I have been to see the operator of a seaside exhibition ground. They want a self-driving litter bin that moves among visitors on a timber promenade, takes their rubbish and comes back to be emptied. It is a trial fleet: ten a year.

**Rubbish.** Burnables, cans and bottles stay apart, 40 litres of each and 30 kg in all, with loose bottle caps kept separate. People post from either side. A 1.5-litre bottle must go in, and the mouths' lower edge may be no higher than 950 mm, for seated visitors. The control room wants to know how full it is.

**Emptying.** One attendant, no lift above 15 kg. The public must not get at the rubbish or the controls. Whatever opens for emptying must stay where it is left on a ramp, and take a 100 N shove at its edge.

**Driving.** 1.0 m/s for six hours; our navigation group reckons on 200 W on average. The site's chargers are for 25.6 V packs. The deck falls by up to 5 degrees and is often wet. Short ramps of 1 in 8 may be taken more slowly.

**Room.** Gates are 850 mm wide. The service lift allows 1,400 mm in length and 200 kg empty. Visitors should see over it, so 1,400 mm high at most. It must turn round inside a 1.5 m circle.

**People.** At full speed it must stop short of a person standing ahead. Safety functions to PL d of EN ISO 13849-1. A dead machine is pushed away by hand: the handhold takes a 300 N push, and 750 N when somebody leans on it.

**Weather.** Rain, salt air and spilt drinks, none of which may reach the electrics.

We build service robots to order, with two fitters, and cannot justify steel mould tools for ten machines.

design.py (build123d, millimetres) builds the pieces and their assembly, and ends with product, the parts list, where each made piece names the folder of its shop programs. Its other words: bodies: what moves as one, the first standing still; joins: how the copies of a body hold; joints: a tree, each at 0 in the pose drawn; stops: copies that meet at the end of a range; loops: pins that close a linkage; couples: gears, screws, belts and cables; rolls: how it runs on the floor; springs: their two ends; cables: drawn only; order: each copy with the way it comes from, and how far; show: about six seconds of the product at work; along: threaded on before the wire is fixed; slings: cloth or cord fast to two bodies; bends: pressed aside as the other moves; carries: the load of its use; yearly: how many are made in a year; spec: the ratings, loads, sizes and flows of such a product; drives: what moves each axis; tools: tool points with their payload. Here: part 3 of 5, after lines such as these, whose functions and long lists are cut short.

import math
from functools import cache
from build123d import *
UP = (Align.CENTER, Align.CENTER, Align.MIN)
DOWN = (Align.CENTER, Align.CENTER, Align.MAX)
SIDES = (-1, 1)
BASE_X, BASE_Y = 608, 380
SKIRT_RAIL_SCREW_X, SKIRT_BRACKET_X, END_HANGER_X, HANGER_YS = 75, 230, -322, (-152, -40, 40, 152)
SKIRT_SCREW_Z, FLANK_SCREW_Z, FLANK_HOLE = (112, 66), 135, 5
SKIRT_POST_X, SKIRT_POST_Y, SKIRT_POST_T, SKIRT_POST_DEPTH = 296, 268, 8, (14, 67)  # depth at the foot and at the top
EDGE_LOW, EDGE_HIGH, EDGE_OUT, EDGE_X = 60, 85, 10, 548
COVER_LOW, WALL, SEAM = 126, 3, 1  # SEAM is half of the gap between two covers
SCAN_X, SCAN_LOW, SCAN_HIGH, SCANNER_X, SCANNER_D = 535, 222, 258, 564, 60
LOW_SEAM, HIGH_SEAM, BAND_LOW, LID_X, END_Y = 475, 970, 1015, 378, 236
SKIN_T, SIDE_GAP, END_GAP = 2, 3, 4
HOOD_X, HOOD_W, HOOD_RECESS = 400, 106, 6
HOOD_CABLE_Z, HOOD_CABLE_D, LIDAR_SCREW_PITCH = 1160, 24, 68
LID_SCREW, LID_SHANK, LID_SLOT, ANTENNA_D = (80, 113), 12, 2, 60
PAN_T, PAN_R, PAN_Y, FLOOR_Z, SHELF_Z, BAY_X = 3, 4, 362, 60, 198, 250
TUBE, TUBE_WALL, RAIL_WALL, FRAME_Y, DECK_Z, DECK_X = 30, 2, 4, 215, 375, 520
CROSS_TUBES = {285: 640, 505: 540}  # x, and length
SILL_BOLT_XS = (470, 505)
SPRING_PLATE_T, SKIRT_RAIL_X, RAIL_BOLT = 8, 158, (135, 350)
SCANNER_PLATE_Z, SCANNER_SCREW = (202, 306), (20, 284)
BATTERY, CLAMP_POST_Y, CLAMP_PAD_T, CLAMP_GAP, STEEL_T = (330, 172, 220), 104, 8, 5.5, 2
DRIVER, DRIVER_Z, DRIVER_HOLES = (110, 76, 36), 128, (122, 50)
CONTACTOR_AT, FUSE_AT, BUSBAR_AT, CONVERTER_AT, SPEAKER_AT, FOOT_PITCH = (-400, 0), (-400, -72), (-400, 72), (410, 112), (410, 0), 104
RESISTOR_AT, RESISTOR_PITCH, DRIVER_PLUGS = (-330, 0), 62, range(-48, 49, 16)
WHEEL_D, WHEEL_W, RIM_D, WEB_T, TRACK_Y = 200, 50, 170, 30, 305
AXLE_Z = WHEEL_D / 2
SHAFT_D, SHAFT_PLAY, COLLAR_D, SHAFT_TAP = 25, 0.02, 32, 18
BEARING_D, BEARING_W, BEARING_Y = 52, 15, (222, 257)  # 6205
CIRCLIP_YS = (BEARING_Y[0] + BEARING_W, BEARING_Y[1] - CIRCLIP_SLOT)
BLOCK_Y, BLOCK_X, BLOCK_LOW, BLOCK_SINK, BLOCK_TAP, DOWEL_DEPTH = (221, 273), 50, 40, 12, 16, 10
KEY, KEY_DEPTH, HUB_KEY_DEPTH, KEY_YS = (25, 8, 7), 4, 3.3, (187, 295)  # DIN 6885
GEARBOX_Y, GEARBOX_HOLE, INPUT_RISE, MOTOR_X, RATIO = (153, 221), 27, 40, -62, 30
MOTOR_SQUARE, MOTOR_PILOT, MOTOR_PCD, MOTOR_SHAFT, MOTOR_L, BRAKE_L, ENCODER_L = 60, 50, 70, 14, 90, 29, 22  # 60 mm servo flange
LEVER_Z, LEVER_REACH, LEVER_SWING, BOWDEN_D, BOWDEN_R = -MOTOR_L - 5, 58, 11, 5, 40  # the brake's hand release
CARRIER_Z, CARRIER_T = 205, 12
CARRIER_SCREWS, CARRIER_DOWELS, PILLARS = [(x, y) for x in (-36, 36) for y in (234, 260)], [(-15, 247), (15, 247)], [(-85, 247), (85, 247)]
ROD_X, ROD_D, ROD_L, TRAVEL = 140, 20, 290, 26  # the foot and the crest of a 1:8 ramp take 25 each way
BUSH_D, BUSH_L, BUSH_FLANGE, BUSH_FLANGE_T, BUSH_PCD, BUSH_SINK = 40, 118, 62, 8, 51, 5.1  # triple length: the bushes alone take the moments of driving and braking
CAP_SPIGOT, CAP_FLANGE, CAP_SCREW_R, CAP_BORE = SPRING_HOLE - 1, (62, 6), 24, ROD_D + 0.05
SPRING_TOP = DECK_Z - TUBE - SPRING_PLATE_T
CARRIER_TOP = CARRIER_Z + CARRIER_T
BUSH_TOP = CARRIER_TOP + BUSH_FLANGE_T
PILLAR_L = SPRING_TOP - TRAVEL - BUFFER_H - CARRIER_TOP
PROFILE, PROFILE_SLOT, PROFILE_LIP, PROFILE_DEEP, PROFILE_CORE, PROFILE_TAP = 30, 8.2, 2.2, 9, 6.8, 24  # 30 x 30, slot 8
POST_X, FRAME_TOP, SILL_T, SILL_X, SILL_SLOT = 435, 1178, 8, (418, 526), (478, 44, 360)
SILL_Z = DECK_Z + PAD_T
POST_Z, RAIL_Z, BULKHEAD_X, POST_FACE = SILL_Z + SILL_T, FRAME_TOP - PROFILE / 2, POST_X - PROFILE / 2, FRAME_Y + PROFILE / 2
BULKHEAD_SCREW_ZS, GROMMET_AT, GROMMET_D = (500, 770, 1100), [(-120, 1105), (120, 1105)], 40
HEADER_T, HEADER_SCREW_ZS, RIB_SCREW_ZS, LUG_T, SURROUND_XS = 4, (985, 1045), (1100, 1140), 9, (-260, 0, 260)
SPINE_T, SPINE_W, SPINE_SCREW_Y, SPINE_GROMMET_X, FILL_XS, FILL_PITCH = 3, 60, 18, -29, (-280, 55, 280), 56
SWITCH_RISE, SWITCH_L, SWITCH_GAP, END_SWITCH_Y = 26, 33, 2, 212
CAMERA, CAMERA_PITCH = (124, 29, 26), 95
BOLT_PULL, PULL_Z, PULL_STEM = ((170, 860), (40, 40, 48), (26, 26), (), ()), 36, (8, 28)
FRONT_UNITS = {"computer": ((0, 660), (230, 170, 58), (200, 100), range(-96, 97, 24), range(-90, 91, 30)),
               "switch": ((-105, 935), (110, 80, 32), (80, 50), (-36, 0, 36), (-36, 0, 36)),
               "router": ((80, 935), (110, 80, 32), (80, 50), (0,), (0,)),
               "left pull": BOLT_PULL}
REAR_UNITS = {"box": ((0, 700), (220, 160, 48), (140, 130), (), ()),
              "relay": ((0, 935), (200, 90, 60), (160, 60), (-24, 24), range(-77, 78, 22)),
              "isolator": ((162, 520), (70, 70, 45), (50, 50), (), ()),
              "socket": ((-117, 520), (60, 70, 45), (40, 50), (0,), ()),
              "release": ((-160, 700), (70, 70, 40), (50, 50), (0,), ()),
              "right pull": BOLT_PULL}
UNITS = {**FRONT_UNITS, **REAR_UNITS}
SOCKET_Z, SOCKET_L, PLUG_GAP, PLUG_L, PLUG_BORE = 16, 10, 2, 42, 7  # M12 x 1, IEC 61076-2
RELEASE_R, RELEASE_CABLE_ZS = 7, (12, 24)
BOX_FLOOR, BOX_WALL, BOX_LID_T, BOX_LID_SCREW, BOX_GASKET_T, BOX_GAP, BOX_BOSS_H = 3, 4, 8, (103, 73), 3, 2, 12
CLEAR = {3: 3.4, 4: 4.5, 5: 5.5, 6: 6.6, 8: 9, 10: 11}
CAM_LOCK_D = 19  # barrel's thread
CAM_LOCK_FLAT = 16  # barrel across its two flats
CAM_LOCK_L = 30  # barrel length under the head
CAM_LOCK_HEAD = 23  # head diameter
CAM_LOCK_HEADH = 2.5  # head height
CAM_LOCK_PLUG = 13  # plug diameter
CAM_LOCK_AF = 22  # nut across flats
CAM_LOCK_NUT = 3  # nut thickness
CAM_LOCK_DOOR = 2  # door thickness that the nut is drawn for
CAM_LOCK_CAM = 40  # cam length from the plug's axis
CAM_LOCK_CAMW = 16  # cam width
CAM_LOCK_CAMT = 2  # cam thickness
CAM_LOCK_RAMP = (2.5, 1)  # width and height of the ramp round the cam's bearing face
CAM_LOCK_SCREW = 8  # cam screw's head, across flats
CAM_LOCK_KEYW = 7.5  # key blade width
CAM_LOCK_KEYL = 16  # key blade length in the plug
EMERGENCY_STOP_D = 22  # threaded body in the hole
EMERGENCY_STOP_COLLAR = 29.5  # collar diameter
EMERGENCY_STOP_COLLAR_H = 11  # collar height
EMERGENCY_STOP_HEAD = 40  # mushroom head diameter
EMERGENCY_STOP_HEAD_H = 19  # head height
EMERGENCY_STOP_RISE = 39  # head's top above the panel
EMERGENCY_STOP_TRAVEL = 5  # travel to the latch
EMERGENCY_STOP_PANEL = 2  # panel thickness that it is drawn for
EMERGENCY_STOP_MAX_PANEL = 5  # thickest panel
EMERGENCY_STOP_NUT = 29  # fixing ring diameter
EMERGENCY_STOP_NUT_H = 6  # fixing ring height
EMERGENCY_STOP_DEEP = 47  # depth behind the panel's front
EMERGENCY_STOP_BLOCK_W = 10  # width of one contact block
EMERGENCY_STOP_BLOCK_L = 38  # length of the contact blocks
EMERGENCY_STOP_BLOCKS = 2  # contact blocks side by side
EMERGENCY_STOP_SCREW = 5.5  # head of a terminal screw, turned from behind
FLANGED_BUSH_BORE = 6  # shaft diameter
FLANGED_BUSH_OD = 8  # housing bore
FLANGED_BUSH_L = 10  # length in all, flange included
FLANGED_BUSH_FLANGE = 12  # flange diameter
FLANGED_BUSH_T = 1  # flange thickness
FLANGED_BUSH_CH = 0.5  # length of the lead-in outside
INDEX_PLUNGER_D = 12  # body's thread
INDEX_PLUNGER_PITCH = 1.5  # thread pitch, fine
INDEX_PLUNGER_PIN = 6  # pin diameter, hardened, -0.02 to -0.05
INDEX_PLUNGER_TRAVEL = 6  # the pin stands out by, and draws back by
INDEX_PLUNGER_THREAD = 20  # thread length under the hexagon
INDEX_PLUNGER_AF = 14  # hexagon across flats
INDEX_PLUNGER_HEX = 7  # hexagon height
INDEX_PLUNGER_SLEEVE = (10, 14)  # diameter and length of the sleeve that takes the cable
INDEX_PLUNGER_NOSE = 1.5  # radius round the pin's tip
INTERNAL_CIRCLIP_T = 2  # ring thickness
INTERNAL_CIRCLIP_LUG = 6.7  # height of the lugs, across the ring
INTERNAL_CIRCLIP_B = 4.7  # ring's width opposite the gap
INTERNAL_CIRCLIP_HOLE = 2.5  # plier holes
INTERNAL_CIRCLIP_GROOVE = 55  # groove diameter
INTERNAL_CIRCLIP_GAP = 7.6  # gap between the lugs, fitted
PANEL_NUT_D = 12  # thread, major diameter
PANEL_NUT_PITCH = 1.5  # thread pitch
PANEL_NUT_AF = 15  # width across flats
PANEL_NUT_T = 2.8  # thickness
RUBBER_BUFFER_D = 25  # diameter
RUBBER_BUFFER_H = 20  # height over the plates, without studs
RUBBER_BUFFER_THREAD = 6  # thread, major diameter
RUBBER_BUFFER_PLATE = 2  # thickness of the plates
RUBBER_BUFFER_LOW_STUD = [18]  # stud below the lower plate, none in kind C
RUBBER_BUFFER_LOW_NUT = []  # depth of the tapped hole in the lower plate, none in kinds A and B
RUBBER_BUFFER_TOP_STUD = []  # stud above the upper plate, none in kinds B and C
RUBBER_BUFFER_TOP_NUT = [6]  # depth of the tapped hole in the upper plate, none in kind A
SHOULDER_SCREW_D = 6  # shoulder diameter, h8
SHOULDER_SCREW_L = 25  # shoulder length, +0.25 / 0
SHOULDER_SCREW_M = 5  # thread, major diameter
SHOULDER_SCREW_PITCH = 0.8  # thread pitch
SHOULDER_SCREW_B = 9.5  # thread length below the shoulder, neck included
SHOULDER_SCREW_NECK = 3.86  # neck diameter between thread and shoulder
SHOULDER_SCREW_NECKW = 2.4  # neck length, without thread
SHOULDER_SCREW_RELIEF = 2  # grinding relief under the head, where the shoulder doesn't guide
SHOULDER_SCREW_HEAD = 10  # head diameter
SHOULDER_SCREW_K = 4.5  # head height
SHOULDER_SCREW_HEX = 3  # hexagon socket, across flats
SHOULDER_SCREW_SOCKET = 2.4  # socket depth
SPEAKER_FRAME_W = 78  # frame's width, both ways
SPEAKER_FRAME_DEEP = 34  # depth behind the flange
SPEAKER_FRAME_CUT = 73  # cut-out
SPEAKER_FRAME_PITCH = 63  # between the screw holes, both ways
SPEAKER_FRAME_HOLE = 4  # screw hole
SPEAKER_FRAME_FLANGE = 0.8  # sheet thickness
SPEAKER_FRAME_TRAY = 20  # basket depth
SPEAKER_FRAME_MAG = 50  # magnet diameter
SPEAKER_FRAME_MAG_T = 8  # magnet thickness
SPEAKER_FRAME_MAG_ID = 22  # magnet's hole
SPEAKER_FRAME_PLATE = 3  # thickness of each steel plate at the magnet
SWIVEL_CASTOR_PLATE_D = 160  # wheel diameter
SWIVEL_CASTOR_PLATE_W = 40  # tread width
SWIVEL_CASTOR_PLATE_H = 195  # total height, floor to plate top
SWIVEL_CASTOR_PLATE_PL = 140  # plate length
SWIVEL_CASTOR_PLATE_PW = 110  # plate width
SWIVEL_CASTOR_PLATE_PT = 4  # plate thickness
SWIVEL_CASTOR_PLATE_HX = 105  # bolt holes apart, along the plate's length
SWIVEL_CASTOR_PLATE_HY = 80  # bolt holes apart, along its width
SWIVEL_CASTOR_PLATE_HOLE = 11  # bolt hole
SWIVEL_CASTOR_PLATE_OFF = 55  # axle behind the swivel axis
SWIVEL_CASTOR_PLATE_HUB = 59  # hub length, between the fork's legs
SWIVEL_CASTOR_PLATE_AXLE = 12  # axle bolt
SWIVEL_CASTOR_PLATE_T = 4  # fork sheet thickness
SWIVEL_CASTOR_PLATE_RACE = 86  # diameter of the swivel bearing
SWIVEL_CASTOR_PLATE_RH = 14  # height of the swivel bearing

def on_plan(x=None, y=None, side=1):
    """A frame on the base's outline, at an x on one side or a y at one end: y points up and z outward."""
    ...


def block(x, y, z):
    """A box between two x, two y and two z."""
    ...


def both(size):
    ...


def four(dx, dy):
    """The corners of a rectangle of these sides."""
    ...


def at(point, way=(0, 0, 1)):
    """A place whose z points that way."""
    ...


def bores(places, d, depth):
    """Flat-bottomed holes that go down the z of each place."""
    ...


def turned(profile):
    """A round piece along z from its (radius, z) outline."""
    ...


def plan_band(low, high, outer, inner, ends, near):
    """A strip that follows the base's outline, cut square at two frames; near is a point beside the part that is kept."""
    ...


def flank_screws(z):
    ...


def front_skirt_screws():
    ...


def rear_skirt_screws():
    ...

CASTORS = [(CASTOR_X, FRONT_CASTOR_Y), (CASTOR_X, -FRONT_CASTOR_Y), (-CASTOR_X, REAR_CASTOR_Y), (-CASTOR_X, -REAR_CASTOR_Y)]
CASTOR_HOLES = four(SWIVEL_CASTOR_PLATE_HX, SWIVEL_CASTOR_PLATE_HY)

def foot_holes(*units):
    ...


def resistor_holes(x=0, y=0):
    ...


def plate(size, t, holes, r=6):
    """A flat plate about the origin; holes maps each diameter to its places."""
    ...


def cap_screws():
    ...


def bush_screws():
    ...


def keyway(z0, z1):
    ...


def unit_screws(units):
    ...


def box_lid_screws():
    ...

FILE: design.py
def make_linear_bush():
    with BuildPart() as bush:
        Cylinder(BUSH_FLANGE / 2, BUSH_FLANGE_T, align=UP)
        Cylinder(BUSH_D / 2, BUSH_L - BUSH_FLANGE_T, align=DOWN)
        Cylinder(ROD_D / 2, 2 * BUSH_L, mode=Mode.SUBTRACT)
        with Locations((0, 0, BUSH_FLANGE_T)), PolarLocations(BUSH_PCD / 2, 4, start_angle=45):
            CounterBoreHole(CLEAR[5] / 2, 4.5, BUSH_SINK, BUSH_FLANGE_T)
    return bush.part


def make_tyre():
    r = WHEEL_D / 2
    grooves = [point for z in (14, 33) for point in ((r, z), (r - 2.5, z + 0.5), (r - 2.5, z + 2.5), (r, z + 3))]
    return turned([(RIM_D / 2, 0), (r - 5, 0), (r, 4), *grooves, (r, WHEEL_W - 4), (r - 5, WHEEL_W), (RIM_D / 2, WHEEL_W)])


def motor_screws():
    return four(MOTOR_PCD / math.sqrt(2), MOTOR_PCD / math.sqrt(2))


def motor_seat():
    """The motor's flange, from the axle's middle: z along its shaft, y up."""
    return Plane((MOTOR_X, sum(GEARBOX_Y) / 2, INPUT_RISE), x_dir=(0, 1, 0), z_dir=(1, 0, 0)).location


def gearbox_taps():
    return [at((x, GEARBOX_Y[1], z), (0, 1, 0)) for x, z in four(2 * GEARBOX_HOLE, 2 * GEARBOX_HOLE)], [motor_seat() * at((x, y, 0), (0, 0, -1)) for x, y in motor_screws()]


def make_gearbox_housing():
    y0, y1 = GEARBOX_Y
    with BuildPart() as housing:
        add(block(both(50), GEARBOX_Y, (-BLOCK_LOW, INPUT_RISE + 26)))
        fillet(housing.edges().filter_by(Axis.Y), 8)
        for y in range(y0 + 10, y1, 12):  # cooling fins
            add(block(both(40), (y - 1.5, y + 1.5), (INPUT_RISE + 26, INPUT_RISE + 32)))
        with Locations(motor_seat()):
            Box(MOTOR_SQUARE, MOTOR_SQUARE, 14, align=UP)
            Cylinder(MOTOR_PILOT / 2, 3.5, align=UP, mode=Mode.SUBTRACT)
            Cylinder(10, 5, align=UP, mode=Mode.SUBTRACT)
        add(bores([motor_seat() * Pos(0, 0, 105.05)], 26.2, 100.1), mode=Mode.SUBTRACT)
        with Locations(at((0, (y0 + y1) / 2, 0), (0, 1, 0))):
            Cylinder(20.05, y1 - y0, mode=Mode.SUBTRACT)
            Cylinder(33, 22, mode=Mode.SUBTRACT)
        face, flange = gearbox_taps()
        add(bores(face, 6, 13) + bores(flange, 5, 11), mode=Mode.SUBTRACT)
    return housing.part


def make_gearbox_output():
    y0, y1 = GEARBOX_Y
    middle, bore = (y0 + y1) / 2, SHAFT_D / 2
    with BuildPart() as output:
        add(turned([(bore, y0 - 1), (20, y0 - 1), (20, middle - 10), (30, middle - 10), (30, middle + 10), (20, middle + 10), (20, y1 - 1), (16.7, y1 - 1), (16.7, BEARING_Y[0]), (bore, BEARING_Y[0])]))
        add(keyway(y0 - 1, BEARING_Y[0]), mode=Mode.SUBTRACT)
    return output.part


def make_gearbox_input():
    bore = MOTOR_SHAFT / 2
    with BuildPart() as pinion:
        add(turned([(bore, 5), (13, 5), (13, 34), (9.5, 34), (9.5, 94), (13, 94), (13, 105), (0, 105), (0, 31), (bore, 31)]))
        add(block(both(2.5), (0, bore + 2.3), (5, 31)), mode=Mode.SUBTRACT)
    return pinion.part


def make_motor_housing():
    with BuildPart() as housing:
        with BuildSketch():
            RectangleRounded(MOTOR_SQUARE, MOTOR_SQUARE, 3)
            with Locations(*motor_screws()):
                Circle(CLEAR[5] / 2, mode=Mode.SUBTRACT)
        extrude(amount=-8)
        with BuildSketch():
            RegularPolygon(MOTOR_SQUARE / 2, 8, major_radius=False, rotation=22.5)
        extrude(amount=-MOTOR_L)
        Cylinder(MOTOR_PILOT / 2, 3, align=UP)
        add(block(both(11), (MOTOR_SQUARE / 2, MOTOR_SQUARE / 2 + 14), (-78, -54)))  # socket for the phases
        add(bores([Pos(0, 0, -10)], 52, MOTOR_L - 20) + bores([Pos(0, 0, 3)], MOTOR_SHAFT + 0.1, MOTOR_L + 3), mode=Mode.SUBTRACT)
    return housing.part


def make_motor_stator():
    return turned([(17, -77), (24, -77), (24, -68), (26, -68), (26, -22), (24, -22), (24, -13), (17, -13), (17, -22), (15.5, -22), (15.5, -68), (17, -68)])


def make_motor_rotor():
    r, tail = MOTOR_SHAFT / 2, -MOTOR_L - BRAKE_L - ENCODER_L + 5
    with BuildPart() as rotor:
        add(turned([(0, tail), (4, tail), (4, -MOTOR_L + 1), (r, -MOTOR_L + 1), (r, -68), (15, -68), (15, -22), (r, -22), (r, 30), (0, 30)]))
        add(block(both(2.5), (0, r + 2), (7, 27)))
    return rotor.part


def lever_pivots(r):
    return [at((0, side * r, LEVER_Z), (0, side, 0)) for side in SIDES]


def make_brake_body():
    z = -MOTOR_L
    with BuildPart() as brake:
        add(turned([(22, z), (22, z - 6), (7.5, z - 6), (7.5, z - BRAKE_L), (28, z - BRAKE_L), (28, z - 15), (25, z - 15), (25, z)]))
        add(block(both(7), (23, 40), (z - 24, z - 10)))
        add(block((26, LEVER_REACH + 7), both(6), (z - BRAKE_L, z - BRAKE_L + 4)))  # the release cable's sheath stops here
        add(bores([Pos(LEVER_REACH, 0, z - BRAKE_L + 4)], BOWDEN_D + 0.2, 4) + bores(lever_pivots(26), 4.1, 3.5), mode=Mode.SUBTRACT)
    return brake.part


def make_brake_lever():
    """Pulled back, its stirrup draws the armature off the disc; the brake's springs return it."""
    with BuildPart() as lever:
        with BuildSketch(Plane.XY.offset(LEVER_Z)):
            Circle(30)
            with Locations((-3, 0)):
                Rectangle(60, 60, align=(Align.MIN, Align.CENTER), mode=Mode.INTERSECT)
            Rectangle(LEVER_REACH + 6, 12, align=(Align.MIN, Align.CENTER))
            Circle(27, mode=Mode.SUBTRACT)
        extrude(amount=3, both=True)
        add(bores(lever_pivots(29), 4, 6))
    return lever.part


def make_brake_disc():
    z = -MOTOR_L
    return turned([(4, z - 11), (7, z - 11), (7, z - 5.8), (21, z - 5.8), (21, z - 0.2), (4, z - 0.2)])


def make_encoder_body():
    z = -MOTOR_L - BRAKE_L
    with BuildPart() as encoder:
        add(turned([(0, z - ENCODER_L), (25, z - ENCODER_L), (25, z), (22, z), (22, z - ENCODER_L + 3), (0, z - ENCODER_L + 3)]))
        add(block(both(7), (23.5, 38), (z - 18, z - 4)))
    return encoder.part


def make_encoder_disc():
    z = -MOTOR_L - BRAKE_L
    return turned([(4, z - 14), (20, z - 14), (20, z - 13), (7, z - 13), (7, z - 5), (4, z - 5)])


def cased_unit(size, r=4, sockets=(), fins=0, taps=()):
    """A case that stands on z = 0. sockets: (place, diameter, height); taps: (places, thread, depth)."""
    length, width, height = size
    with BuildPart() as unit:
        add(plate((length, width), height, {}, r))
        if fins:
            with Locations((0, 0, height)), GridLocations((length - 20) / fins, 0, fins, 1):
                Box((length - 20) / fins / 2, width, 6, align=DOWN, mode=Mode.SUBTRACT)
        for place, d, rise in sockets:
            with Locations(place):
                Cylinder(d / 2, rise, align=UP)
        for places, d, depth in taps:
            add(bores(places, d, depth), mode=Mode.SUBTRACT)
    return unit.part


def footed(unit, foot, holes, d):
    """The unit on a flange of 3 mm with clearance holes."""
    with BuildPart() as piece:
        add(unit)
        add(plate(foot, 3, {CLEAR[d]: holes}, 4))
    return piece.part


def studs(height, *places):
    """Terminals, each in its sealed boot."""
    return [(Pos(x, y, height), 12, 10) for x, y in places]


def shelf_unit(size, places, **words):
    return footed(cased_unit(size, sockets=studs(size[2], *places), **words), (FOOT_PITCH + 16, min(size[1], 40)), foot_holes((0, 0)), 5)


def make_battery():
    with BuildPart() as battery:
        add(cased_unit(BATTERY, 8, studs(BATTERY[2], (-135, -45), (-135, 45), (-135, 0))))
        chamfer(battery.edges().group_by(Axis.Z)[0], 1)
    return battery.part


def make_driver():
    length, width, height = DRIVER
    plugs = [(at((x, width / 2, 16), (0, 1, 0)), 11, 8) for x in DRIVER_PLUGS]
    return footed(cased_unit(DRIVER, sockets=plugs, fins=9), (DRIVER_HOLES[0] + 12, width), four(*DRIVER_HOLES), 4)


def make_contactor():
    return shelf_unit((60, 56, 58), [(-16, 0), (16, 0), (0, 19), (0, -19)], r=27)


def make_precharge_resistor():
    return footed(cased_unit((16, 50, 16), 2, [(Pos(0, y, 16), 6, 6) for y in both(16)]), (16, RESISTOR_PITCH + 10), resistor_holes(), 3)


def make_fuse_holder():
    return shelf_unit((84, 34, 28), [(-28, 0), (28, 0)])


def make_busbar():
    return shelf_unit((84, 50, 24), [(x, y) for x in (-28, 0, 28) for y in (-13, 13)])


def make_converter():
    return shelf_unit((84, 70, 34), [(-36, -22), (36, -22)], fins=6)


def make_imu():
    return footed(cased_unit((36, 36, 20), sockets=[(at((0, 0, 20)), 8, 5)]), (36, 62), [(0, -26), (0, 26)], 3)


def bay_taps(unit):
    return [at((x, y, 0), (0, 0, -1)) for x, y in four(*unit[2])]


def bay_seats(unit, top, bottom):
    return [at((x, way * unit[1][1] / 2, SOCKET_Z), (0, way, 0)) for xs, way in ((top, 1), (bottom, -1)) for x in xs]


def bay_sockets(unit):
    return bay_seats(unit, *unit[3:])


def bay_unit(unit, terminals=(), more=(), **words):
    """A unit that is screwed on through its bulkhead, with its sockets, and sealed entries for power leads below."""
    sockets = [(seat, 12, SOCKET_L) for seat in bay_sockets(unit)] + [(seat, 11, 8) for seat in bay_seats(unit, (), terminals)]
    return cased_unit(unit[1], sockets=[*sockets, *more], taps=[(bay_taps(unit), 4, 9)], **words)


def make_plug():
    return turned([(6, 0), (7.25, 0), (7.25, 14), (6.5, 14), (6.5, 30), (4.5, PLUG_L), (PLUG_BORE / 2, PLUG_L), (PLUG_BORE / 2, SOCKET_L - 1), (6, SOCKET_L - 1)])


def make_computer():
    return bay_unit(UNITS["computer"], fins=17)


def make_switch():
    return bay_unit(UNITS["switch"])


def make_router():
    return bay_unit(UNITS["router"])


def make_safety_relay():
    return bay_unit(UNITS["relay"], more=[(Pos(0, 0, UNITS["relay"][1][2]), 14, 4)])


def make_isolator():
    with BuildPart() as isolator:
        height = REAR_UNITS["isolator"][1][2]
        add(bay_unit(REAR_UNITS["isolator"], both(16), more=[(Pos(0, 0, height), 48, 6)]))
        add(block(both(6), both(23), (height + 6, height + 24)))
    return isolator.part


def make_charge_socket():
    return bay_unit(UNITS["socket"], both(14), more=[(Pos(0, 0, UNITS["socket"][1][2]), 40, 14)])


def make_release_body():
    """The case, with the bore of its spindle and the ways of its Bowden cables from below."""
    _, width, height = UNITS["release"][1]
    with BuildPart() as case:
        add(bay_unit(UNITS["release"]))
        add(bores([Pos(0, 0, height)], 2 * RELEASE_R + 0.2, height - 4), mode=Mode.SUBTRACT)
        add(bores([at((-RELEASE_R, -width / 2, z), (0, -1, 0)) for z in RELEASE_CABLE_ZS], BOWDEN_D + 0.2, width / 2), mode=Mode.SUBTRACT)
    return case.part


def make_release_handle():
    """A quarter turn draws both cables in by 11, and it stays there."""
    top = UNITS["release"][1][2] + 4
    with BuildPart() as handle:
        with BuildSketch(Plane.XY.offset(top)):
            SlotOverall(64, 16)
        extrude(amount=18)
        fillet(handle.edges().group_by(Axis.Z)[-1], 4)
        add(bores([Pos(0, 0, top)], 2 * RELEASE_R, top - 4))
    return handle.part


def pull_seat():
    return at((0, BOLT_PULL[1][1] / 2, PULL_Z), (0, 1, 0))


def make_bolt_pull_body():
    with BuildPart() as case:
        add(bay_unit(BOLT_PULL))
        add(bores([pull_seat()], PULL_STEM[0] + 0.2, PULL_STEM[1]) + bores([pull_seat()], BOWDEN_D + 0.2, BOLT_PULL[1][1]), mode=Mode.SUBTRACT)
    return case.part


def make_bolt_pull():
    """The knob is pulled up, in line with its cable."""
    r, length = PULL_STEM[0] / 2, PULL_STEM[1]
    return turned([(0, -length), (r, -length), (r, 0), (7, 0), (7, 14), (15, 20), (15, 25), (11, 28), (0, 28)])


def scanner_taps():
    return [at((DECK_X + PAN_T, y, SCANNER_SCREW[1]), (-1, 0, 0)) for y in both(SCANNER_SCREW[0])]


def make_scanner():
    with BuildPart() as scanner:
        add(block((DECK_X + PAN_T, SCANNER_X + SCANNER_D / 2 + 2), both(SCANNER_D / 2 + 10), (SCAN_HIGH + WALL + 1, SCANNER_PLATE_Z[1])))
        fillet(scanner.edges().filter_by(Axis.Z).group_by(Axis.X)[-1], 12)
        with Locations((SCANNER_X, 0, SCAN_HIGH + WALL + 1)):
            Cone(SCANNER_D / 2 - 4, SCANNER_D / 2, SCAN_HIGH - SCAN_LOW, align=DOWN)
        add(bores(scanner_taps(), 5, 10), mode=Mode.SUBTRACT)
    return scanner.part


def make_dome_lidar():
    with BuildPart() as lidar:
        Sphere(20)
        split(bisect_by=Plane.XY)
        add(plate((HOOD_W - 22, 42), 3, {CLEAR[3]: [(x, 0) for x in both(LIDAR_SCREW_PITCH / 2)]}, 5))
        Cylinder(20, 20, align=DOWN)
    return lidar.part


def camera_taps():
    return [at((x, 0, 1 - CAMERA[2]), (0, 0, -1)) for x in both(CAMERA_PITCH / 2)]


def make_camera():
    with BuildPart() as camera:
        with BuildSketch(Plane.XY.offset(1)):
            SlotOverall(*CAMERA[:2])
        extrude(amount=-CAMERA[2])
        add(bores([Pos(x, 0, 1) for x in (-47, -12, 10, 47)], 12, 1) + bores(camera_taps(), 4, 7), mode=Mode.SUBTRACT)
    return camera.part


def make_gnss_antenna():
    return cased_unit((70, 44, 18), 12, taps=[([at((18, 0, 0), (0, 0, -1))], 5, 9)])


def make_radio_antenna():
    with BuildPart() as antenna:
        Cylinder(ANTENNA_D / 2, 30, align=UP)
        fillet(antenna.edges().sort_by(Axis.Z)[-1], 4)
        add(bores([at((0, 0, 0), (0, 0, -1))], 8, 15), mode=Mode.SUBTRACT)
    return antenna.part


def make_fill_sensor():
    return footed(cased_unit((44, 28, 14), sockets=[(Pos(x, 0, 14), 16, 4) for x in both(11)]), (FILL_PITCH + 10, 16), [(x, 0) for x in both(FILL_PITCH / 2)], 3)


def make_door_switch():
    return turned([(0, 0), (3.5, 0), (4, 0.5), (4, SWITCH_L), (0, SWITCH_L)])

def make_safety_edge():
    with BuildPart() as edge:
        add(plan_band(EDGE_LOW, EDGE_HIGH, -EDGE_OUT, 0, [on_plan(x=EDGE_X, side=side) for side in SIDES], (2 * BASE_X, 0, 0)))
    return edge.part


# ======================================================================== Catalogue parts
def make_cam_lock_barrel():
    with BuildPart() as barrel:
        Cylinder(CAM_LOCK_D / 2, CAM_LOCK_L, align=(Align.CENTER, Align.CENTER, Align.MAX))
        Box(CAM_LOCK_D, CAM_LOCK_FLAT, 2 * CAM_LOCK_L, mode=Mode.INTERSECT)
        Cylinder(CAM_LOCK_HEAD / 2, CAM_LOCK_HEADH, align=(Align.CENTER, Align.CENTER, Align.MIN))
        chamfer(barrel.edges().group_by(Axis.Z)[-1], 0.4 * CAM_LOCK_HEADH)
        Cylinder(CAM_LOCK_PLUG / 2 + 0.05, 3 * CAM_LOCK_L, mode=Mode.SUBTRACT)
    return barrel.part


def make_cam_lock_plug():
    with BuildPart() as plug:
        with Locations((0, 0, CAM_LOCK_HEADH)):
            Cylinder(CAM_LOCK_PLUG / 2, CAM_LOCK_HEADH + CAM_LOCK_L + 0.2, align=(Align.CENTER, Align.CENTER, Align.MAX))
            Box(2.3, CAM_LOCK_KEYW + 0.3, 2 * CAM_LOCK_KEYL + 1, mode=Mode.SUBTRACT)  # keyway
    return plug.part


def make_cam_lock_cam():
    root = -CAM_LOCK_L - 0.2  # the cam's near side
    with BuildPart() as cam:
        with BuildSketch(Plane.XY.offset(root - CAM_LOCK_CAMT)):
            Circle(CAM_LOCK_CAMW / 2)
            Rectangle(CAM_LOCK_CAM, CAM_LOCK_CAMW, align=(Align.MIN, Align.CENTER))
        extrude(amount=CAM_LOCK_CAMT)
        fillet(cam.edges().filter_by(Axis.Z).group_by(Axis.X)[-1], 4)
        bearing = cam.faces().sort_by(Axis.Z)[-1]
        chamfer(bearing.edges(), *CAM_LOCK_RAMP, reference=bearing)
        with BuildSketch(Plane.XY.offset(root - 5.5)):
            RegularPolygon(CAM_LOCK_SCREW / 2, 6, major_radius=False)
        extrude(amount=5.5 - CAM_LOCK_CAMT)  # the cam's screw
    return cam.part


def make_cam_lock_nut():
    with BuildPart() as nut:
        with BuildSketch(Plane.XY.offset(-CAM_LOCK_DOOR - CAM_LOCK_NUT)):
            RegularPolygon(CAM_LOCK_AF / 2, 6, major_radius=False)
            Circle(CAM_LOCK_D / 2 + 0.05, mode=Mode.SUBTRACT)
        extrude(amount=CAM_LOCK_NUT)
    return nut.part


def make_emergency_stop_body():
    with BuildPart() as body:
        Cylinder(EMERGENCY_STOP_COLLAR / 2, EMERGENCY_STOP_COLLAR_H, align=(Align.CENTER, Align.CENTER, Align.MIN))
        fillet(body.edges().group_by(Axis.Z)[-1], 1.2)
        Cylinder(EMERGENCY_STOP_D / 2, EMERGENCY_STOP_MAX_PANEL + EMERGENCY_STOP_NUT_H + 2, rotation=(180, 0, 0), align=(Align.CENTER, Align.CENTER, Align.MIN))
        with Locations((0, 0, EMERGENCY_STOP_COLLAR_H)):
            Cylinder(0.41 * EMERGENCY_STOP_D + 0.15, 2 * EMERGENCY_STOP_TRAVEL + 2, mode=Mode.SUBTRACT)  # the head's stem slides here
    return body.part


def make_emergency_stop_head():
    with BuildPart() as head:
        with Locations((0, 0, EMERGENCY_STOP_RISE - EMERGENCY_STOP_HEAD_H / 2)):
            Cylinder(EMERGENCY_STOP_HEAD / 2, EMERGENCY_STOP_HEAD_H)
        fillet(head.edges().group_by(Axis.Z)[-1], 0.5 * EMERGENCY_STOP_HEAD_H)
        fillet(head.edges().group_by(Axis.Z)[0], 1.5)
        with Locations((0, 0, EMERGENCY_STOP_COLLAR_H - 0.8)):
            Cylinder(0.41 * EMERGENCY_STOP_D, EMERGENCY_STOP_RISE - EMERGENCY_STOP_COLLAR_H - 2, align=(Align.CENTER, Align.CENTER, Align.MIN))
        with BuildSketch(Plane.XY.offset(EMERGENCY_STOP_RISE)):  # arrows that show the way to turn
            for a in (0, 120, 240):
                SlotArc(CenterArc((0, 0), 0.19 * EMERGENCY_STOP_HEAD, a, 60), 0.035 * EMERGENCY_STOP_HEAD)
                with Locations(Location((0.19 * EMERGENCY_STOP_HEAD * math.cos(math.radians(a)), 0.19 * EMERGENCY_STOP_HEAD * math.sin(math.radians(a)), 0), (0, 0, a + 30))):
                    RegularPolygon(0.07 * EMERGENCY_STOP_HEAD, 3)
        extrude(amount=-0.7, mode=Mode.SUBTRACT)
    return head.part


def make_emergency_stop_nut():
    with BuildPart() as nut:
        with Locations((0, 0, -EMERGENCY_STOP_PANEL - EMERGENCY_STOP_NUT_H / 2)):
            Cylinder(EMERGENCY_STOP_NUT / 2, EMERGENCY_STOP_NUT_H)
            with PolarLocations(EMERGENCY_STOP_NUT / 2, 12):
                Cylinder(0.05 * EMERGENCY_STOP_NUT, EMERGENCY_STOP_NUT_H, mode=Mode.SUBTRACT)
            Cylinder(EMERGENCY_STOP_D / 2, EMERGENCY_STOP_NUT_H, mode=Mode.SUBTRACT)
    return nut.part


def make_emergency_stop_contacts():
    top = -EMERGENCY_STOP_MAX_PANEL - EMERGENCY_STOP_NUT_H - 2
    with BuildPart() as contacts:
        with Locations((0, 0, top - 3)):
            Box(EMERGENCY_STOP_COLLAR, EMERGENCY_STOP_COLLAR, 6)  # coupling on the body's end
        fillet(contacts.edges().filter_by(Axis.Z), 2)
        with Locations((0, 0, (top - 6 - EMERGENCY_STOP_DEEP) / 2)):
            with GridLocations(EMERGENCY_STOP_BLOCK_W, 0, EMERGENCY_STOP_BLOCKS, 1):
                Box(EMERGENCY_STOP_BLOCK_W - 0.3, EMERGENCY_STOP_BLOCK_L, EMERGENCY_STOP_DEEP + top - 6)
        with GridLocations(EMERGENCY_STOP_BLOCK_W, EMERGENCY_STOP_BLOCK_L, EMERGENCY_STOP_BLOCKS, 2):
            with Locations((0, 0, 8 - EMERGENCY_STOP_DEEP)):
                Box(4.5, 12, 4.5, mode=Mode.SUBTRACT)  # the wire goes in at the block's end
        with GridLocations(EMERGENCY_STOP_BLOCK_W, EMERGENCY_STOP_BLOCK_L - 10, EMERGENCY_STOP_BLOCKS, 2):
            with Locations((0, 0, -EMERGENCY_STOP_DEEP)):
                Cylinder(EMERGENCY_STOP_SCREW / 2 + 0.5, 6, mode=Mode.SUBTRACT)
            with Locations((0, 0, 2.2 - EMERGENCY_STOP_DEEP)):
                Cylinder(EMERGENCY_STOP_SCREW / 2, 2.4)  # terminal screw, sunk
            with Locations((0, 0, 1 - EMERGENCY_STOP_DEEP)):
                Box(EMERGENCY_STOP_SCREW, 1, 1.6, mode=Mode.SUBTRACT)
    return contacts.part


def make_flanged_bush_bush():
    with BuildPart() as bush:
        with Locations((0, 0, FLANGED_BUSH_T - FLANGED_BUSH_L)):
            Cylinder(FLANGED_BUSH_OD / 2, FLANGED_BUSH_L, align=(Align.CENTER, Align.CENTER, Align.MIN))
        chamfer(bush.edges().filter_by(GeomType.CIRCLE).sort_by(Axis.Z)[0], FLANGED_BUSH_CH, FLANGED_BUSH_CH * math.tan(math.radians(30)), reference=bush.faces().filter_by(GeomType.CYLINDER)[0])
        Cylinder(FLANGED_BUSH_FLANGE / 2, FLANGED_BUSH_T, align=(Align.CENTER, Align.CENTER, Align.MIN))
        Cylinder(FLANGED_BUSH_BORE / 2, 3 * FLANGED_BUSH_L, mode=Mode.SUBTRACT)
        rims = bush.edges().filter_by(GeomType.CIRCLE)
        chamfer(rims.group_by(Axis.Z)[-1].sort_by(SortBy.RADIUS)[0], 0.3 * FLANGED_BUSH_T)
        fillet(rims.group_by(Axis.Z)[-1].sort_by(SortBy.RADIUS)[-1], 0.2 * FLANGED_BUSH_T)
    return bush.part


def make_index_plunger_body():
    with BuildPart() as body:
        Cylinder(INDEX_PLUNGER_D / 2, INDEX_PLUNGER_THREAD, align=(Align.CENTER, Align.CENTER, Align.MAX))
        chamfer(body.edges().group_by(Axis.Z)[0], 0.6 * INDEX_PLUNGER_PITCH)
        with BuildSketch():
            RegularPolygon(INDEX_PLUNGER_AF / 2, 6, major_radius=False)
        extrude(amount=INDEX_PLUNGER_HEX)
        Cylinder(INDEX_PLUNGER_SLEEVE[0] / 2, INDEX_PLUNGER_HEX + INDEX_PLUNGER_SLEEVE[1], align=UP)
        Cylinder(INDEX_PLUNGER_PIN / 2 + 0.03, 4 * INDEX_PLUNGER_THREAD, mode=Mode.SUBTRACT)
    return body.part


def make_index_plunger_plunger():
    with BuildPart() as plunger:
        with Locations((0, 0, INDEX_PLUNGER_HEX)):
            Cylinder(INDEX_PLUNGER_PIN / 2, INDEX_PLUNGER_HEX + INDEX_PLUNGER_THREAD + INDEX_PLUNGER_TRAVEL, align=DOWN)
        fillet(plunger.edges().group_by(Axis.Z)[0], INDEX_PLUNGER_NOSE)
    return plunger.part


def make_internal_circlip_ring():
    outer = INTERNAL_CIRCLIP_GROOVE / 2  # it presses on the groove's floor
    reach, across = outer - INTERNAL_CIRCLIP_LUG + INTERNAL_CIRCLIP_HOLE, INTERNAL_CIRCLIP_GAP / 2 + INTERNAL_CIRCLIP_HOLE  # a plier hole from the middle of the ring, and of the gap
    turn = math.asin(across / reach)
    with BuildPart() as ring:
        with BuildSketch() as flat:
            Circle(outer + INTERNAL_CIRCLIP_B)
            with Locations((0, -0.2 * INTERNAL_CIRCLIP_B)):
                Circle(outer - 0.8 * INTERNAL_CIRCLIP_B, mode=Mode.SUBTRACT)  # off centre: the ring thins towards its lugs
            with Locations(Location((0, 0, 0), (0, 0, math.degrees(turn)))):
                with Locations((-INTERNAL_CIRCLIP_GAP / 4, -outer)):
                    Rectangle(2 * INTERNAL_CIRCLIP_HOLE + INTERNAL_CIRCLIP_GAP / 2, 2 * INTERNAL_CIRCLIP_LUG)
            mirror(about=Plane.YZ)
            Circle(outer, mode=Mode.INTERSECT)
            Rectangle(INTERNAL_CIRCLIP_GAP, 2 * outer, align=(Align.CENTER, Align.MAX), mode=Mode.SUBTRACT)
            fillet(flat.vertices(), 0.2 * INTERNAL_CIRCLIP_B)
            with Locations(*[(side * across, -reach * math.cos(turn)) for side in (-1, 1)]):
                Circle(INTERNAL_CIRCLIP_HOLE / 2, mode=Mode.SUBTRACT)  # for the pliers
        extrude(amount=INTERNAL_CIRCLIP_T)
    return ring.part


def make_panel_nut_nut():
    r, c = PANEL_NUT_D / 2, 0.2 * PANEL_NUT_PITCH  # thread drawn at its major diameter, with a small lead-in
    rise = 0.052 * PANEL_NUT_AF  # the corners are turned off at 30 degrees on the outer face
    with BuildPart() as nut:
        with BuildSketch(Plane.XZ):
            with BuildLine():
                Polyline((r + c, 0), (0.58 * PANEL_NUT_AF, 0), (0.58 * PANEL_NUT_AF, PANEL_NUT_T - rise), (0.49 * PANEL_NUT_AF, PANEL_NUT_T), (r + c, PANEL_NUT_T), (r, PANEL_NUT_T - c), (r, c), close=True)
            make_face()
        revolve(axis=Axis.Z)
        with BuildSketch():
            RegularPolygon(PANEL_NUT_AF / 2, 6, major_radius=False)
        extrude(amount=PANEL_NUT_T, mode=Mode.INTERSECT)
    return nut.part


def rubber_buffer_helper(studs, nuts):
    low = (Align.CENTER, Align.CENTER, Align.MIN)
    with BuildPart() as plate:
        Cylinder(RUBBER_BUFFER_D / 2 - 0.3, RUBBER_BUFFER_PLATE, align=low)
        for length in studs:
            with Locations((0, 0, -length)):
                Cylinder(RUBBER_BUFFER_THREAD / 2, length + 0.1, align=low)
            chamfer(plate.faces().sort_by(Axis.Z)[0].edges(), 0.12 * RUBBER_BUFFER_THREAD)
        for depth in nuts:  # a closed bush, riveted in the plate and buried in the rubber
            Cylinder(0.78 * RUBBER_BUFFER_THREAD, depth + 1, align=low)
            Cylinder(RUBBER_BUFFER_THREAD / 2, depth, align=low, mode=Mode.SUBTRACT)
    return plate.part


def make_rubber_buffer_lower_plate():
    return rubber_buffer_helper(RUBBER_BUFFER_LOW_STUD, RUBBER_BUFFER_LOW_NUT)


def make_rubber_buffer_rubber_body():
    with BuildPart() as rubber:
        with Locations((0, 0, RUBBER_BUFFER_H / 2)):
            Cylinder(RUBBER_BUFFER_D / 2, RUBBER_BUFFER_H - 2 * RUBBER_BUFFER_PLATE)
        for depth in RUBBER_BUFFER_LOW_NUT:
            Cylinder(0.78 * RUBBER_BUFFER_THREAD + 0.02, 2 * depth + 2.04, mode=Mode.SUBTRACT)
        for depth in RUBBER_BUFFER_TOP_NUT:
            with Locations((0, 0, RUBBER_BUFFER_H)):
                Cylinder(0.78 * RUBBER_BUFFER_THREAD + 0.02, 2 * depth + 2.04, mode=Mode.SUBTRACT)
    return rubber.part


def make_rubber_buffer_upper_plate():
    with BuildPart() as plate:
        with Locations(Location((0, 0, RUBBER_BUFFER_H), (180, 0, 0))):
            add(rubber_buffer_helper(RUBBER_BUFFER_TOP_STUD, RUBBER_BUFFER_TOP_NUT))
    return plate.part


def make_shoulder_screw_screw():
    down = (Align.CENTER, Align.CENTER, Align.MAX)
    with BuildPart() as screw:
        with Locations((0, 0, SHOULDER_SCREW_L + SHOULDER_SCREW_K)):
            Cylinder(SHOULDER_SCREW_HEAD / 2, SHOULDER_SCREW_K, align=down)
        chamfer(screw.edges().group_by(Axis.Z)[-1], 0.04 * SHOULDER_SCREW_HEAD)
        with BuildSketch(Plane.XY.offset(SHOULDER_SCREW_L + SHOULDER_SCREW_K)):
            RegularPolygon(SHOULDER_SCREW_HEX / 2, 6, major_radius=False)
        extrude(amount=-SHOULDER_SCREW_SOCKET, mode=Mode.SUBTRACT)
        with Locations((0, 0, SHOULDER_SCREW_L)):
            Cylinder(0.47 * SHOULDER_SCREW_D, SHOULDER_SCREW_RELIEF, align=down)
        with Locations((0, 0, SHOULDER_SCREW_L - SHOULDER_SCREW_RELIEF)):
            Cylinder(SHOULDER_SCREW_D / 2, SHOULDER_SCREW_L - SHOULDER_SCREW_RELIEF, align=down)  # the ground shoulder
        chamfer(screw.edges().group_by(Axis.Z)[0], 0.03 * SHOULDER_SCREW_D)
        Cylinder(SHOULDER_SCREW_NECK / 2, SHOULDER_SCREW_NECKW, align=down)
        with Locations((0, 0, -SHOULDER_SCREW_NECKW)):
            Cylinder(SHOULDER_SCREW_M / 2, SHOULDER_SCREW_B - SHOULDER_SCREW_NECKW, align=down)  # the thread, at its major diameter
        chamfer(screw.edges().group_by(Axis.Z)[0], 0.6 * SHOULDER_SCREW_PITCH)
    return screw.part


def make_speaker_frame_frame():
    a, b = SPEAKER_FRAME_CUT / 2 - 1.5, min(SPEAKER_FRAME_MAG / 2 + 3, SPEAKER_FRAME_CUT / 2 - 2)
    with BuildPart() as frame:
        with BuildSketch(Plane.XZ):  # 0.8 mm sheet, pressed to a bowl
            with BuildLine():
                Polyline((0, -SPEAKER_FRAME_TRAY), (b, -SPEAKER_FRAME_TRAY), (a + 0.9, 0), (a + 0.9, 0.8), (a, 0.8), (b - 0.9, -SPEAKER_FRAME_TRAY + 0.8), (0, -SPEAKER_FRAME_TRAY + 0.8), close=True)
            make_face()
        revolve(axis=Axis.Z)
        with PolarLocations((a + b) / 2, 4):
            with Locations((0, 0, -SPEAKER_FRAME_TRAY * 0.48)):
                Box(12, SPEAKER_FRAME_CUT * 0.42, SPEAKER_FRAME_TRAY * 0.5, mode=Mode.SUBTRACT)  # windows behind the cone
        with BuildSketch():
            with BuildSketch(mode=Mode.PRIVATE) as rounds:
                Circle(SPEAKER_FRAME_W / 2)
                with GridLocations(SPEAKER_FRAME_PITCH, SPEAKER_FRAME_PITCH, 2, 2):
                    Circle(SPEAKER_FRAME_HOLE)
            make_hull(rounds.sketch.edges())
            Circle(a, mode=Mode.SUBTRACT)
            with GridLocations(SPEAKER_FRAME_PITCH, SPEAKER_FRAME_PITCH, 2, 2):
                Circle(SPEAKER_FRAME_HOLE / 2, mode=Mode.SUBTRACT)
        extrude(amount=SPEAKER_FRAME_FLANGE)
        with Locations((0, 0, -SPEAKER_FRAME_TRAY), (0, 0, -SPEAKER_FRAME_TRAY - SPEAKER_FRAME_PLATE - SPEAKER_FRAME_MAG_T)):
            Cylinder(SPEAKER_FRAME_MAG / 2 - 1, SPEAKER_FRAME_PLATE, align=(Align.CENTER, Align.CENTER, Align.MAX))
        with Locations((0, 0, -SPEAKER_FRAME_TRAY)):
            Cylinder(SPEAKER_FRAME_MAG_ID / 2 - 2, SPEAKER_FRAME_DEEP - SPEAKER_FRAME_TRAY, align=(Align.CENTER, Align.CENTER, Align.MAX))  # the pole
    return frame.part


def make_speaker_frame_magnet():
    with BuildPart() as magnet:
        with Locations((0, 0, -SPEAKER_FRAME_TRAY - SPEAKER_FRAME_PLATE)):
            Cylinder(SPEAKER_FRAME_MAG / 2, SPEAKER_FRAME_MAG_T, align=(Align.CENTER, Align.CENTER, Align.MAX))
            Cylinder(SPEAKER_FRAME_MAG_ID / 2, SPEAKER_FRAME_MAG_T, align=(Align.CENTER, Align.CENTER, Align.MAX), mode=Mode.SUBTRACT)
        chamfer(magnet.edges().filter_by(GeomType.CIRCLE), 0.5)
    return magnet.part


def make_speaker_frame_cone():
    a, c, low, roll = SPEAKER_FRAME_CUT / 2 - 1.5, SPEAKER_FRAME_MAG_ID / 2 - 1.4, -SPEAKER_FRAME_TRAY + 2.5, 0.08 * SPEAKER_FRAME_W
    with BuildPart() as cone:
        with BuildSketch(Plane.XZ):  # edge, half-round roll, cone and dust cap: one curve drawn twice, 0.4 mm apart
            with BuildLine():
                for z in (0.8, 1.2):
                    Line((a + 1.5, z), (a - 0.5, z))
                    ThreePointArc((a - 0.5, z), (a - 0.5 - roll / 2, z + 0.35 * roll), (a - 0.5 - roll, z))
                    Line((a - 0.5 - roll, z), (c, low + z))
                    ThreePointArc((c, low + z), (c / 2, low + z + 0.26 * c), (0, low + z + 0.35 * c))
                Line((a + 1.5, 0.8), (a + 1.5, 1.2))
                Line((0, low + 0.35 * c + 0.8), (0, low + 0.35 * c + 1.2))
            make_face()
        revolve(axis=Axis.Z)
        with BuildSketch(Plane.XY.offset(0.8)):  # the card ring that holds the edge down
            Circle(SPEAKER_FRAME_W / 2 - 0.5)
            Circle(a + 0.5, mode=Mode.SUBTRACT)
            with GridLocations(SPEAKER_FRAME_PITCH, SPEAKER_FRAME_PITCH, 2, 2):
                Circle(SPEAKER_FRAME_HOLE, mode=Mode.SUBTRACT)
        extrude(amount=1.2)
    return cone.part


def make_speaker_frame_terminals():
    inner = SPEAKER_FRAME_MAG / 2 - 0.9
    long = min(SPEAKER_FRAME_CUT / 2 - 0.8, SPEAKER_FRAME_MAG / 2 + 8) - inner  # so that the tags pass the cut-out
    with BuildPart() as terminals:
        with Locations((0, -inner, -SPEAKER_FRAME_TRAY)):
            Box(10, 2.8, 1, align=(Align.CENTER, Align.MAX, Align.MAX))  # fibre board under the bowl's floor
        with Locations((-3, -inner, -SPEAKER_FRAME_TRAY - 1), (3, -inner, -SPEAKER_FRAME_TRAY - 1)):
            Box(2.4, long, 0.5, align=(Align.CENTER, Align.MAX, Align.MAX))
    return terminals.part


def make_swivel_castor_plate_plate():
    with BuildPart() as plate:
        with Locations((0, 0, -SWIVEL_CASTOR_PLATE_PT / 2)):
            Box(SWIVEL_CASTOR_PLATE_PL, SWIVEL_CASTOR_PLATE_PW, SWIVEL_CASTOR_PLATE_PT)
        fillet(plate.edges().filter_by(Axis.Z), 2.5 * SWIVEL_CASTOR_PLATE_PT)
        with GridLocations(SWIVEL_CASTOR_PLATE_HX, SWIVEL_CASTOR_PLATE_HY, 2, 2):
            Hole(SWIVEL_CASTOR_PLATE_HOLE / 2)
        with Locations((0, 0, -SWIVEL_CASTOR_PLATE_PT)):  # upper ball race
            Cone(0.36 * SWIVEL_CASTOR_PLATE_RACE, 0.46 * SWIVEL_CASTOR_PLATE_RACE, 0.45 * SWIVEL_CASTOR_PLATE_RH, rotation=(180, 0, 0), align=(Align.CENTER, Align.CENTER, Align.MIN))
        floor = SWIVEL_CASTOR_PLATE_PT + SWIVEL_CASTOR_PLATE_RH + SWIVEL_CASTOR_PLATE_T
        Cylinder(SWIVEL_CASTOR_PLATE_AXLE / 2 + 1, floor + 0.2, align=DOWN)  # king pin, riveted under the fork
        with Locations((0, 0, -floor - 0.2)):
            Cone(0.8 * SWIVEL_CASTOR_PLATE_AXLE + 1, 0.6 * SWIVEL_CASTOR_PLATE_AXLE, 0.3 * SWIVEL_CASTOR_PLATE_AXLE, rotation=(180, 0, 0), align=(Align.CENTER, Align.CENTER, Align.MIN))
        Cylinder(0.8 * SWIVEL_CASTOR_PLATE_AXLE, SWIVEL_CASTOR_PLATE_PT, mode=Mode.SUBTRACT)  # the pin's head lies sunk in the plate
    return plate.part


def make_swivel_castor_plate_fork():
    top, axle = -SWIVEL_CASTOR_PLATE_PT - SWIVEL_CASTOR_PLATE_RH, SWIVEL_CASTOR_PLATE_D / 2 - SWIVEL_CASTOR_PLATE_H
    with BuildPart() as fork:
        with BuildSketch(Plane.YZ):  # bent sheet: a crown and two legs
            with Locations((0, top - SWIVEL_CASTOR_PLATE_H)):
                RectangleRounded(SWIVEL_CASTOR_PLATE_HUB + 2 * SWIVEL_CASTOR_PLATE_T, 2 * SWIVEL_CASTOR_PLATE_H, 2.5 * SWIVEL_CASTOR_PLATE_T)
                RectangleRounded(SWIVEL_CASTOR_PLATE_HUB, 2 * SWIVEL_CASTOR_PLATE_H - 2 * SWIVEL_CASTOR_PLATE_T, 1.5 * SWIVEL_CASTOR_PLATE_T, mode=Mode.SUBTRACT)
        extrude(amount=2 * SWIVEL_CASTOR_PLATE_D, both=True)
        with BuildSketch(Plane.XZ):  # outline from the side
            with Locations((-SWIVEL_CASTOR_PLATE_OFF, axle)):
                Circle(1.3 * SWIVEL_CASTOR_PLATE_AXLE)
            with Locations((0, top - SWIVEL_CASTOR_PLATE_RH / 2)):
                Rectangle(SWIVEL_CASTOR_PLATE_RACE, SWIVEL_CASTOR_PLATE_RH)
            make_hull()
        extrude(amount=SWIVEL_CASTOR_PLATE_D, both=True, mode=Mode.INTERSECT)
        with Locations((0, 0, top)):  # lower ball race
            Cone(SWIVEL_CASTOR_PLATE_RACE / 2, 0.46 * SWIVEL_CASTOR_PLATE_RACE, 0.5 * SWIVEL_CASTOR_PLATE_RH, align=(Align.CENTER, Align.CENTER, Align.MIN))
        with Locations((0, 0, top)):
            Cylinder(SWIVEL_CASTOR_PLATE_AXLE / 2 + 1.1, 3 * SWIVEL_CASTOR_PLATE_RH, mode=Mode.SUBTRACT)
        with Locations(Location((-SWIVEL_CASTOR_PLATE_OFF, 0, axle), (90, 0, 0))):
            Cylinder(SWIVEL_CASTOR_PLATE_AXLE / 2, SWIVEL_CASTOR_PLATE_HUB + 2 * SWIVEL_CASTOR_PLATE_T + 1.6 * SWIVEL_CASTOR_PLATE_AXLE)
        for side in (-1, 1):  # bolt head and nut
            with BuildSketch(Plane((-SWIVEL_CASTOR_PLATE_OFF, side * (SWIVEL_CASTOR_PLATE_HUB / 2 + SWIVEL_CASTOR_PLATE_T), axle), (1, 0, 0), (0, side, 0))):
                RegularPolygon(0.8 * SWIVEL_CASTOR_PLATE_AXLE, 6, major_radius=False)
            extrude(amount=0.65 * SWIVEL_CASTOR_PLATE_AXLE)
    return fork.part


def make_swivel_castor_plate_wheel():
    with BuildPart() as wheel:
        with Locations(Location((-SWIVEL_CASTOR_PLATE_OFF, 0, SWIVEL_CASTOR_PLATE_D / 2 - SWIVEL_CASTOR_PLATE_H), (90, 0, 0))):
            Cylinder(SWIVEL_CASTOR_PLATE_D / 2, SWIVEL_CASTOR_PLATE_W)
        fillet(wheel.edges().filter_by(GeomType.CIRCLE), 0.16 * SWIVEL_CASTOR_PLATE_W)
        for side in (-1, 1):
            with Locations(Location((-SWIVEL_CASTOR_PLATE_OFF, side * SWIVEL_CASTOR_PLATE_W / 2, SWIVEL_CASTOR_PLATE_D / 2 - SWIVEL_CASTOR_PLATE_H), (90, 0, 0))):
                Cylinder(0.38 * SWIVEL_CASTOR_PLATE_D, 0.06 * SWIVEL_CASTOR_PLATE_W, mode=Mode.SUBTRACT)  # the rim lies in from the tread
                Cylinder(0.33 * SWIVEL_CASTOR_PLATE_D, 0.6 * SWIVEL_CASTOR_PLATE_W, mode=Mode.SUBTRACT)
        with Locations(Location((-SWIVEL_CASTOR_PLATE_OFF, 0, SWIVEL_CASTOR_PLATE_D / 2 - SWIVEL_CASTOR_PLATE_H), (90, 0, 0))):
            Cylinder(0.9 * SWIVEL_CASTOR_PLATE_AXLE + 2, SWIVEL_CASTOR_PLATE_HUB - 0.4)
            Cylinder(SWIVEL_CASTOR_PLATE_AXLE / 2 + 0.1, 2 * SWIVEL_CASTOR_PLATE_HUB, mode=Mode.SUBTRACT)
    return wheel.part


# ======================================================================== Places
HERE, HALF_TURN = Location(), Rot(0, 0, 180)
X, Y, Z = Vector(1, 0, 0), Vector(0, 1, 0), Vector(0, 0, 1)
CORNERS = [HERE, HALF_TURN, Rot(180, 0, 0), Rot(0, 180, 0)]  # front left, rear right, front right, rear left


def twice(*places):
    """For one end or one side, and then turned round for the other."""
    return [turn * place for turn in (HERE, HALF_TURN) for place in places]


def frame(point, x, z):
    return Plane(point, x_dir=x, z_dir=z).location


def way_of(place):
    return Plane(place).z_dir


def shifted(places, rise):
    return [place * Pos(0, 0, rise) for place in places]


def slot_nuts(screws, clamped, along):
    return [frame(p.position - way_of(p) * (clamped + PROFILE_LIP), along, way_of(p)) for p in screws]


def on_posts(heights):
    """Screws into the outer sides of the four posts."""
    return [at((end * POST_X, side * (POST_FACE + HEADER_T), z), Y * side) for end in (1, -1) for side in SIDES for z in heights]


# Chassis
inner_x, outer_x = sorted(CROSS_TUBES)
castor_seats = [Pos(x, y, SHELF_Z - PAN_T) for x, y in CASTORS]
castor_bolts = [seat * at((x, y, -SWIVEL_CASTOR_PLATE_PT), -Z) for seat in castor_seats for x, y in CASTOR_HOLES]
hangers = [on_plan(y=y, side=end).location for end in (1, -1) for y in HANGER_YS] + [on_plan(x=END_HANGER_X, side=side).location for side in SIDES]
skirt_brackets = twice(*[on_plan(x=x).location for x in both(SKIRT_BRACKET_X)])
skirt_posts = [on_plan(y=y).location for y in both(SKIRT_POST_Y)] + [on_plan(x=SKIRT_POST_X, side=side).location for side in SIDES]
rail_bolts = twice(*[Pos(x, RAIL_BOLT[1], FLOOR_Z) for x in both(RAIL_BOLT[0])])
skirt_screw_places = twice(*flank_screws(SKIRT_SCREW_Z[1]), *flank_screws(FLANK_SCREW_Z)) + front_skirt_screws() + rear_skirt_screws()

# Drive units
axle = Pos(0, 0, AXLE_Z)
shaft = frame((0, 0, AXLE_Z), Z, Y)
motor = axle * motor_seat()
wheel = shaft * Pos(0, 0, TRACK_Y - WHEEL_W / 2)
bearings = twice(*[shaft * Pos(0, 0, y) for y in BEARING_Y])
circlips = twice(shaft * Pos(0, 0, CIRCLIP_YS[0]), shaft * Pos(0, 0, BEARING_Y[1] - INTERNAL_CIRCLIP_T))
keys = twice(*[frame((0, y, AXLE_Z + SHAFT_D / 2 - KEY_DEPTH), Y, Z) for y in KEY_YS])
shaft_washers = twice(shaft * at((0, 0, GEARBOX_Y[0] - 1), -Z), wheel * Pos(0, 0, WEB_T))
gearbox_screws = twice(*[axle * tap * Pos(0, 0, BLOCK_Y[1] - BLOCK_Y[0] - BLOCK_SINK) for tap in gearbox_taps()[0]])
motor_screw_places = twice(*[axle * tap * Pos(0, 0, 8) for tap in gearbox_taps()[1]])
carrier_screws = twice(*[Pos(x, y, CARRIER_TOP) for x, y in CARRIER_SCREWS])
bush_screw_places = twice(*[Pos(x, y, BUSH_TOP - BUSH_SINK) for x, y in bush_screws()])
pillars = twice(*[Pos(x, y, CARRIER_TOP) for x, y in PILLARS])
pillar_screws = [place * at((0, 0, -CARRIER_T), -Z) for place in pillars]
buffers = shifted(pillars, PILLAR_L)
rods = twice(*[Pos(x, TRACK_Y, 0) for x in both(ROD_X)])
rod_screws = [place * at((0, 0, FLOOR_Z - PAN_T), -Z) for place in rods]
cap_tops = shifted(rods, SPRING_TOP + SPRING_PLATE_T + CAP_FLANGE[1])
cap_screw_places = [place * Pos(x, y) for place in cap_tops for x, y in cap_screws()]

# Electrics in the base
battery_top = FLOOR_Z + STEEL_T + BATTERY[2]
clamp_z = battery_top + CLAMP_GAP
clamp_screws = [at((0, y, FLOOR_Z - PAN_T), -Z) for y in both(CLAMP_POST_Y)] + [Pos(0, y, clamp_z + PAN_T) for y in both(CLAMP_POST_Y)]
imu_screws = [Pos(0, y, clamp_z + PAN_T + 3) for y in both(26)]
drivers = twice(frame((-BAY_X, 0, DRIVER_Z), Y, X))
driver_screws = [place * Pos(x, y, 3) for place in drivers for x, y in four(*DRIVER_HOLES)]
foot_screws = [Pos(x, y, SHELF_Z + 3) for x, y in foot_holes(CONTACTOR_AT, FUSE_AT, BUSBAR_AT, CONVERTER_AT)]
driver_nuts, foot_nuts = ([place * at((0, 0, -3 - PAN_T), -Z) for place in screws] for screws in (driver_screws, foot_screws))
speaker = frame((*SPEAKER_AT, SHELF_Z - PAN_T), X, -Z)
speaker_screws = [speaker * Pos(x, y, SPEAKER_FRAME_FLANGE) for x, y in four(SPEAKER_FRAME_PITCH, SPEAKER_FRAME_PITCH)]
scanner_screws = shifted(scanner_taps(), PAN_T)
resistor_screws = [Pos(x, y, SHELF_Z + 3) for x, y in resistor_holes(*RESISTOR_AT)]

# Cabinet frame
post_screws = [at((x, y, SILL_Z), -Z) for x, y in four(2 * POST_X, 2 * FRAME_Y)]
rail_screws = [at((x, side * (POST_FACE - PROFILE_DEEP), RAIL_Z), Y * side) for side in SIDES for x in (-LID_X, 0, LID_X)]

corner_screws = [at((end * (POST_X + PROFILE / 2 - PROFILE_DEEP), y, RAIL_Z), X * end) for end in SIDES for y in both(FRAME_Y)]
sill_bolts = twice(*[Pos(x, y, POST_Z) for x in SILL_BOLT_XS for y in both(FRAME_Y)])
bays = twice(frame((BULKHEAD_X, 0, 0), Y, X))
bulkhead_screws = [bay * at((x, y, -SKIN_T), -Z) for bay in bays for x in both(FRAME_Y) for y in BULKHEAD_SCREW_ZS]
unit_screw_places = [bay * at((x, y, -SKIN_T), -Z) for bay, units in zip(bays, (FRONT_UNITS, REAR_UNITS)) for x, y in unit_screws(units)]
unit_at = {name: bay * Pos(*unit[0]) for bay, units in zip(bays, (FRONT_UNITS, REAR_UNITS)) for name, unit in units.items()}
plugs_of = {name: [unit_at[name] * seat * Pos(0, 0, PLUG_GAP) for seat in bay_sockets(unit)] for name, unit in UNITS.items()}
plugs = [place for places in plugs_of.values() for place in places]
pull_bodies = [unit_at["left pull"], unit_at["right pull"]]
bolt_pulls = [place * pull_seat() for place in pull_bodies]
box, box_height = unit_at["box"], REAR_UNITS["box"][1][2]
box_inserts = [box * Pos(x, y, box_height + BOX_GAP) for x, y in box_lid_screws()] + [box * tap for tap in bay_taps(REAR_UNITS["box"])]
box_screws = shifted(box_inserts[:4], BOX_LID_T)
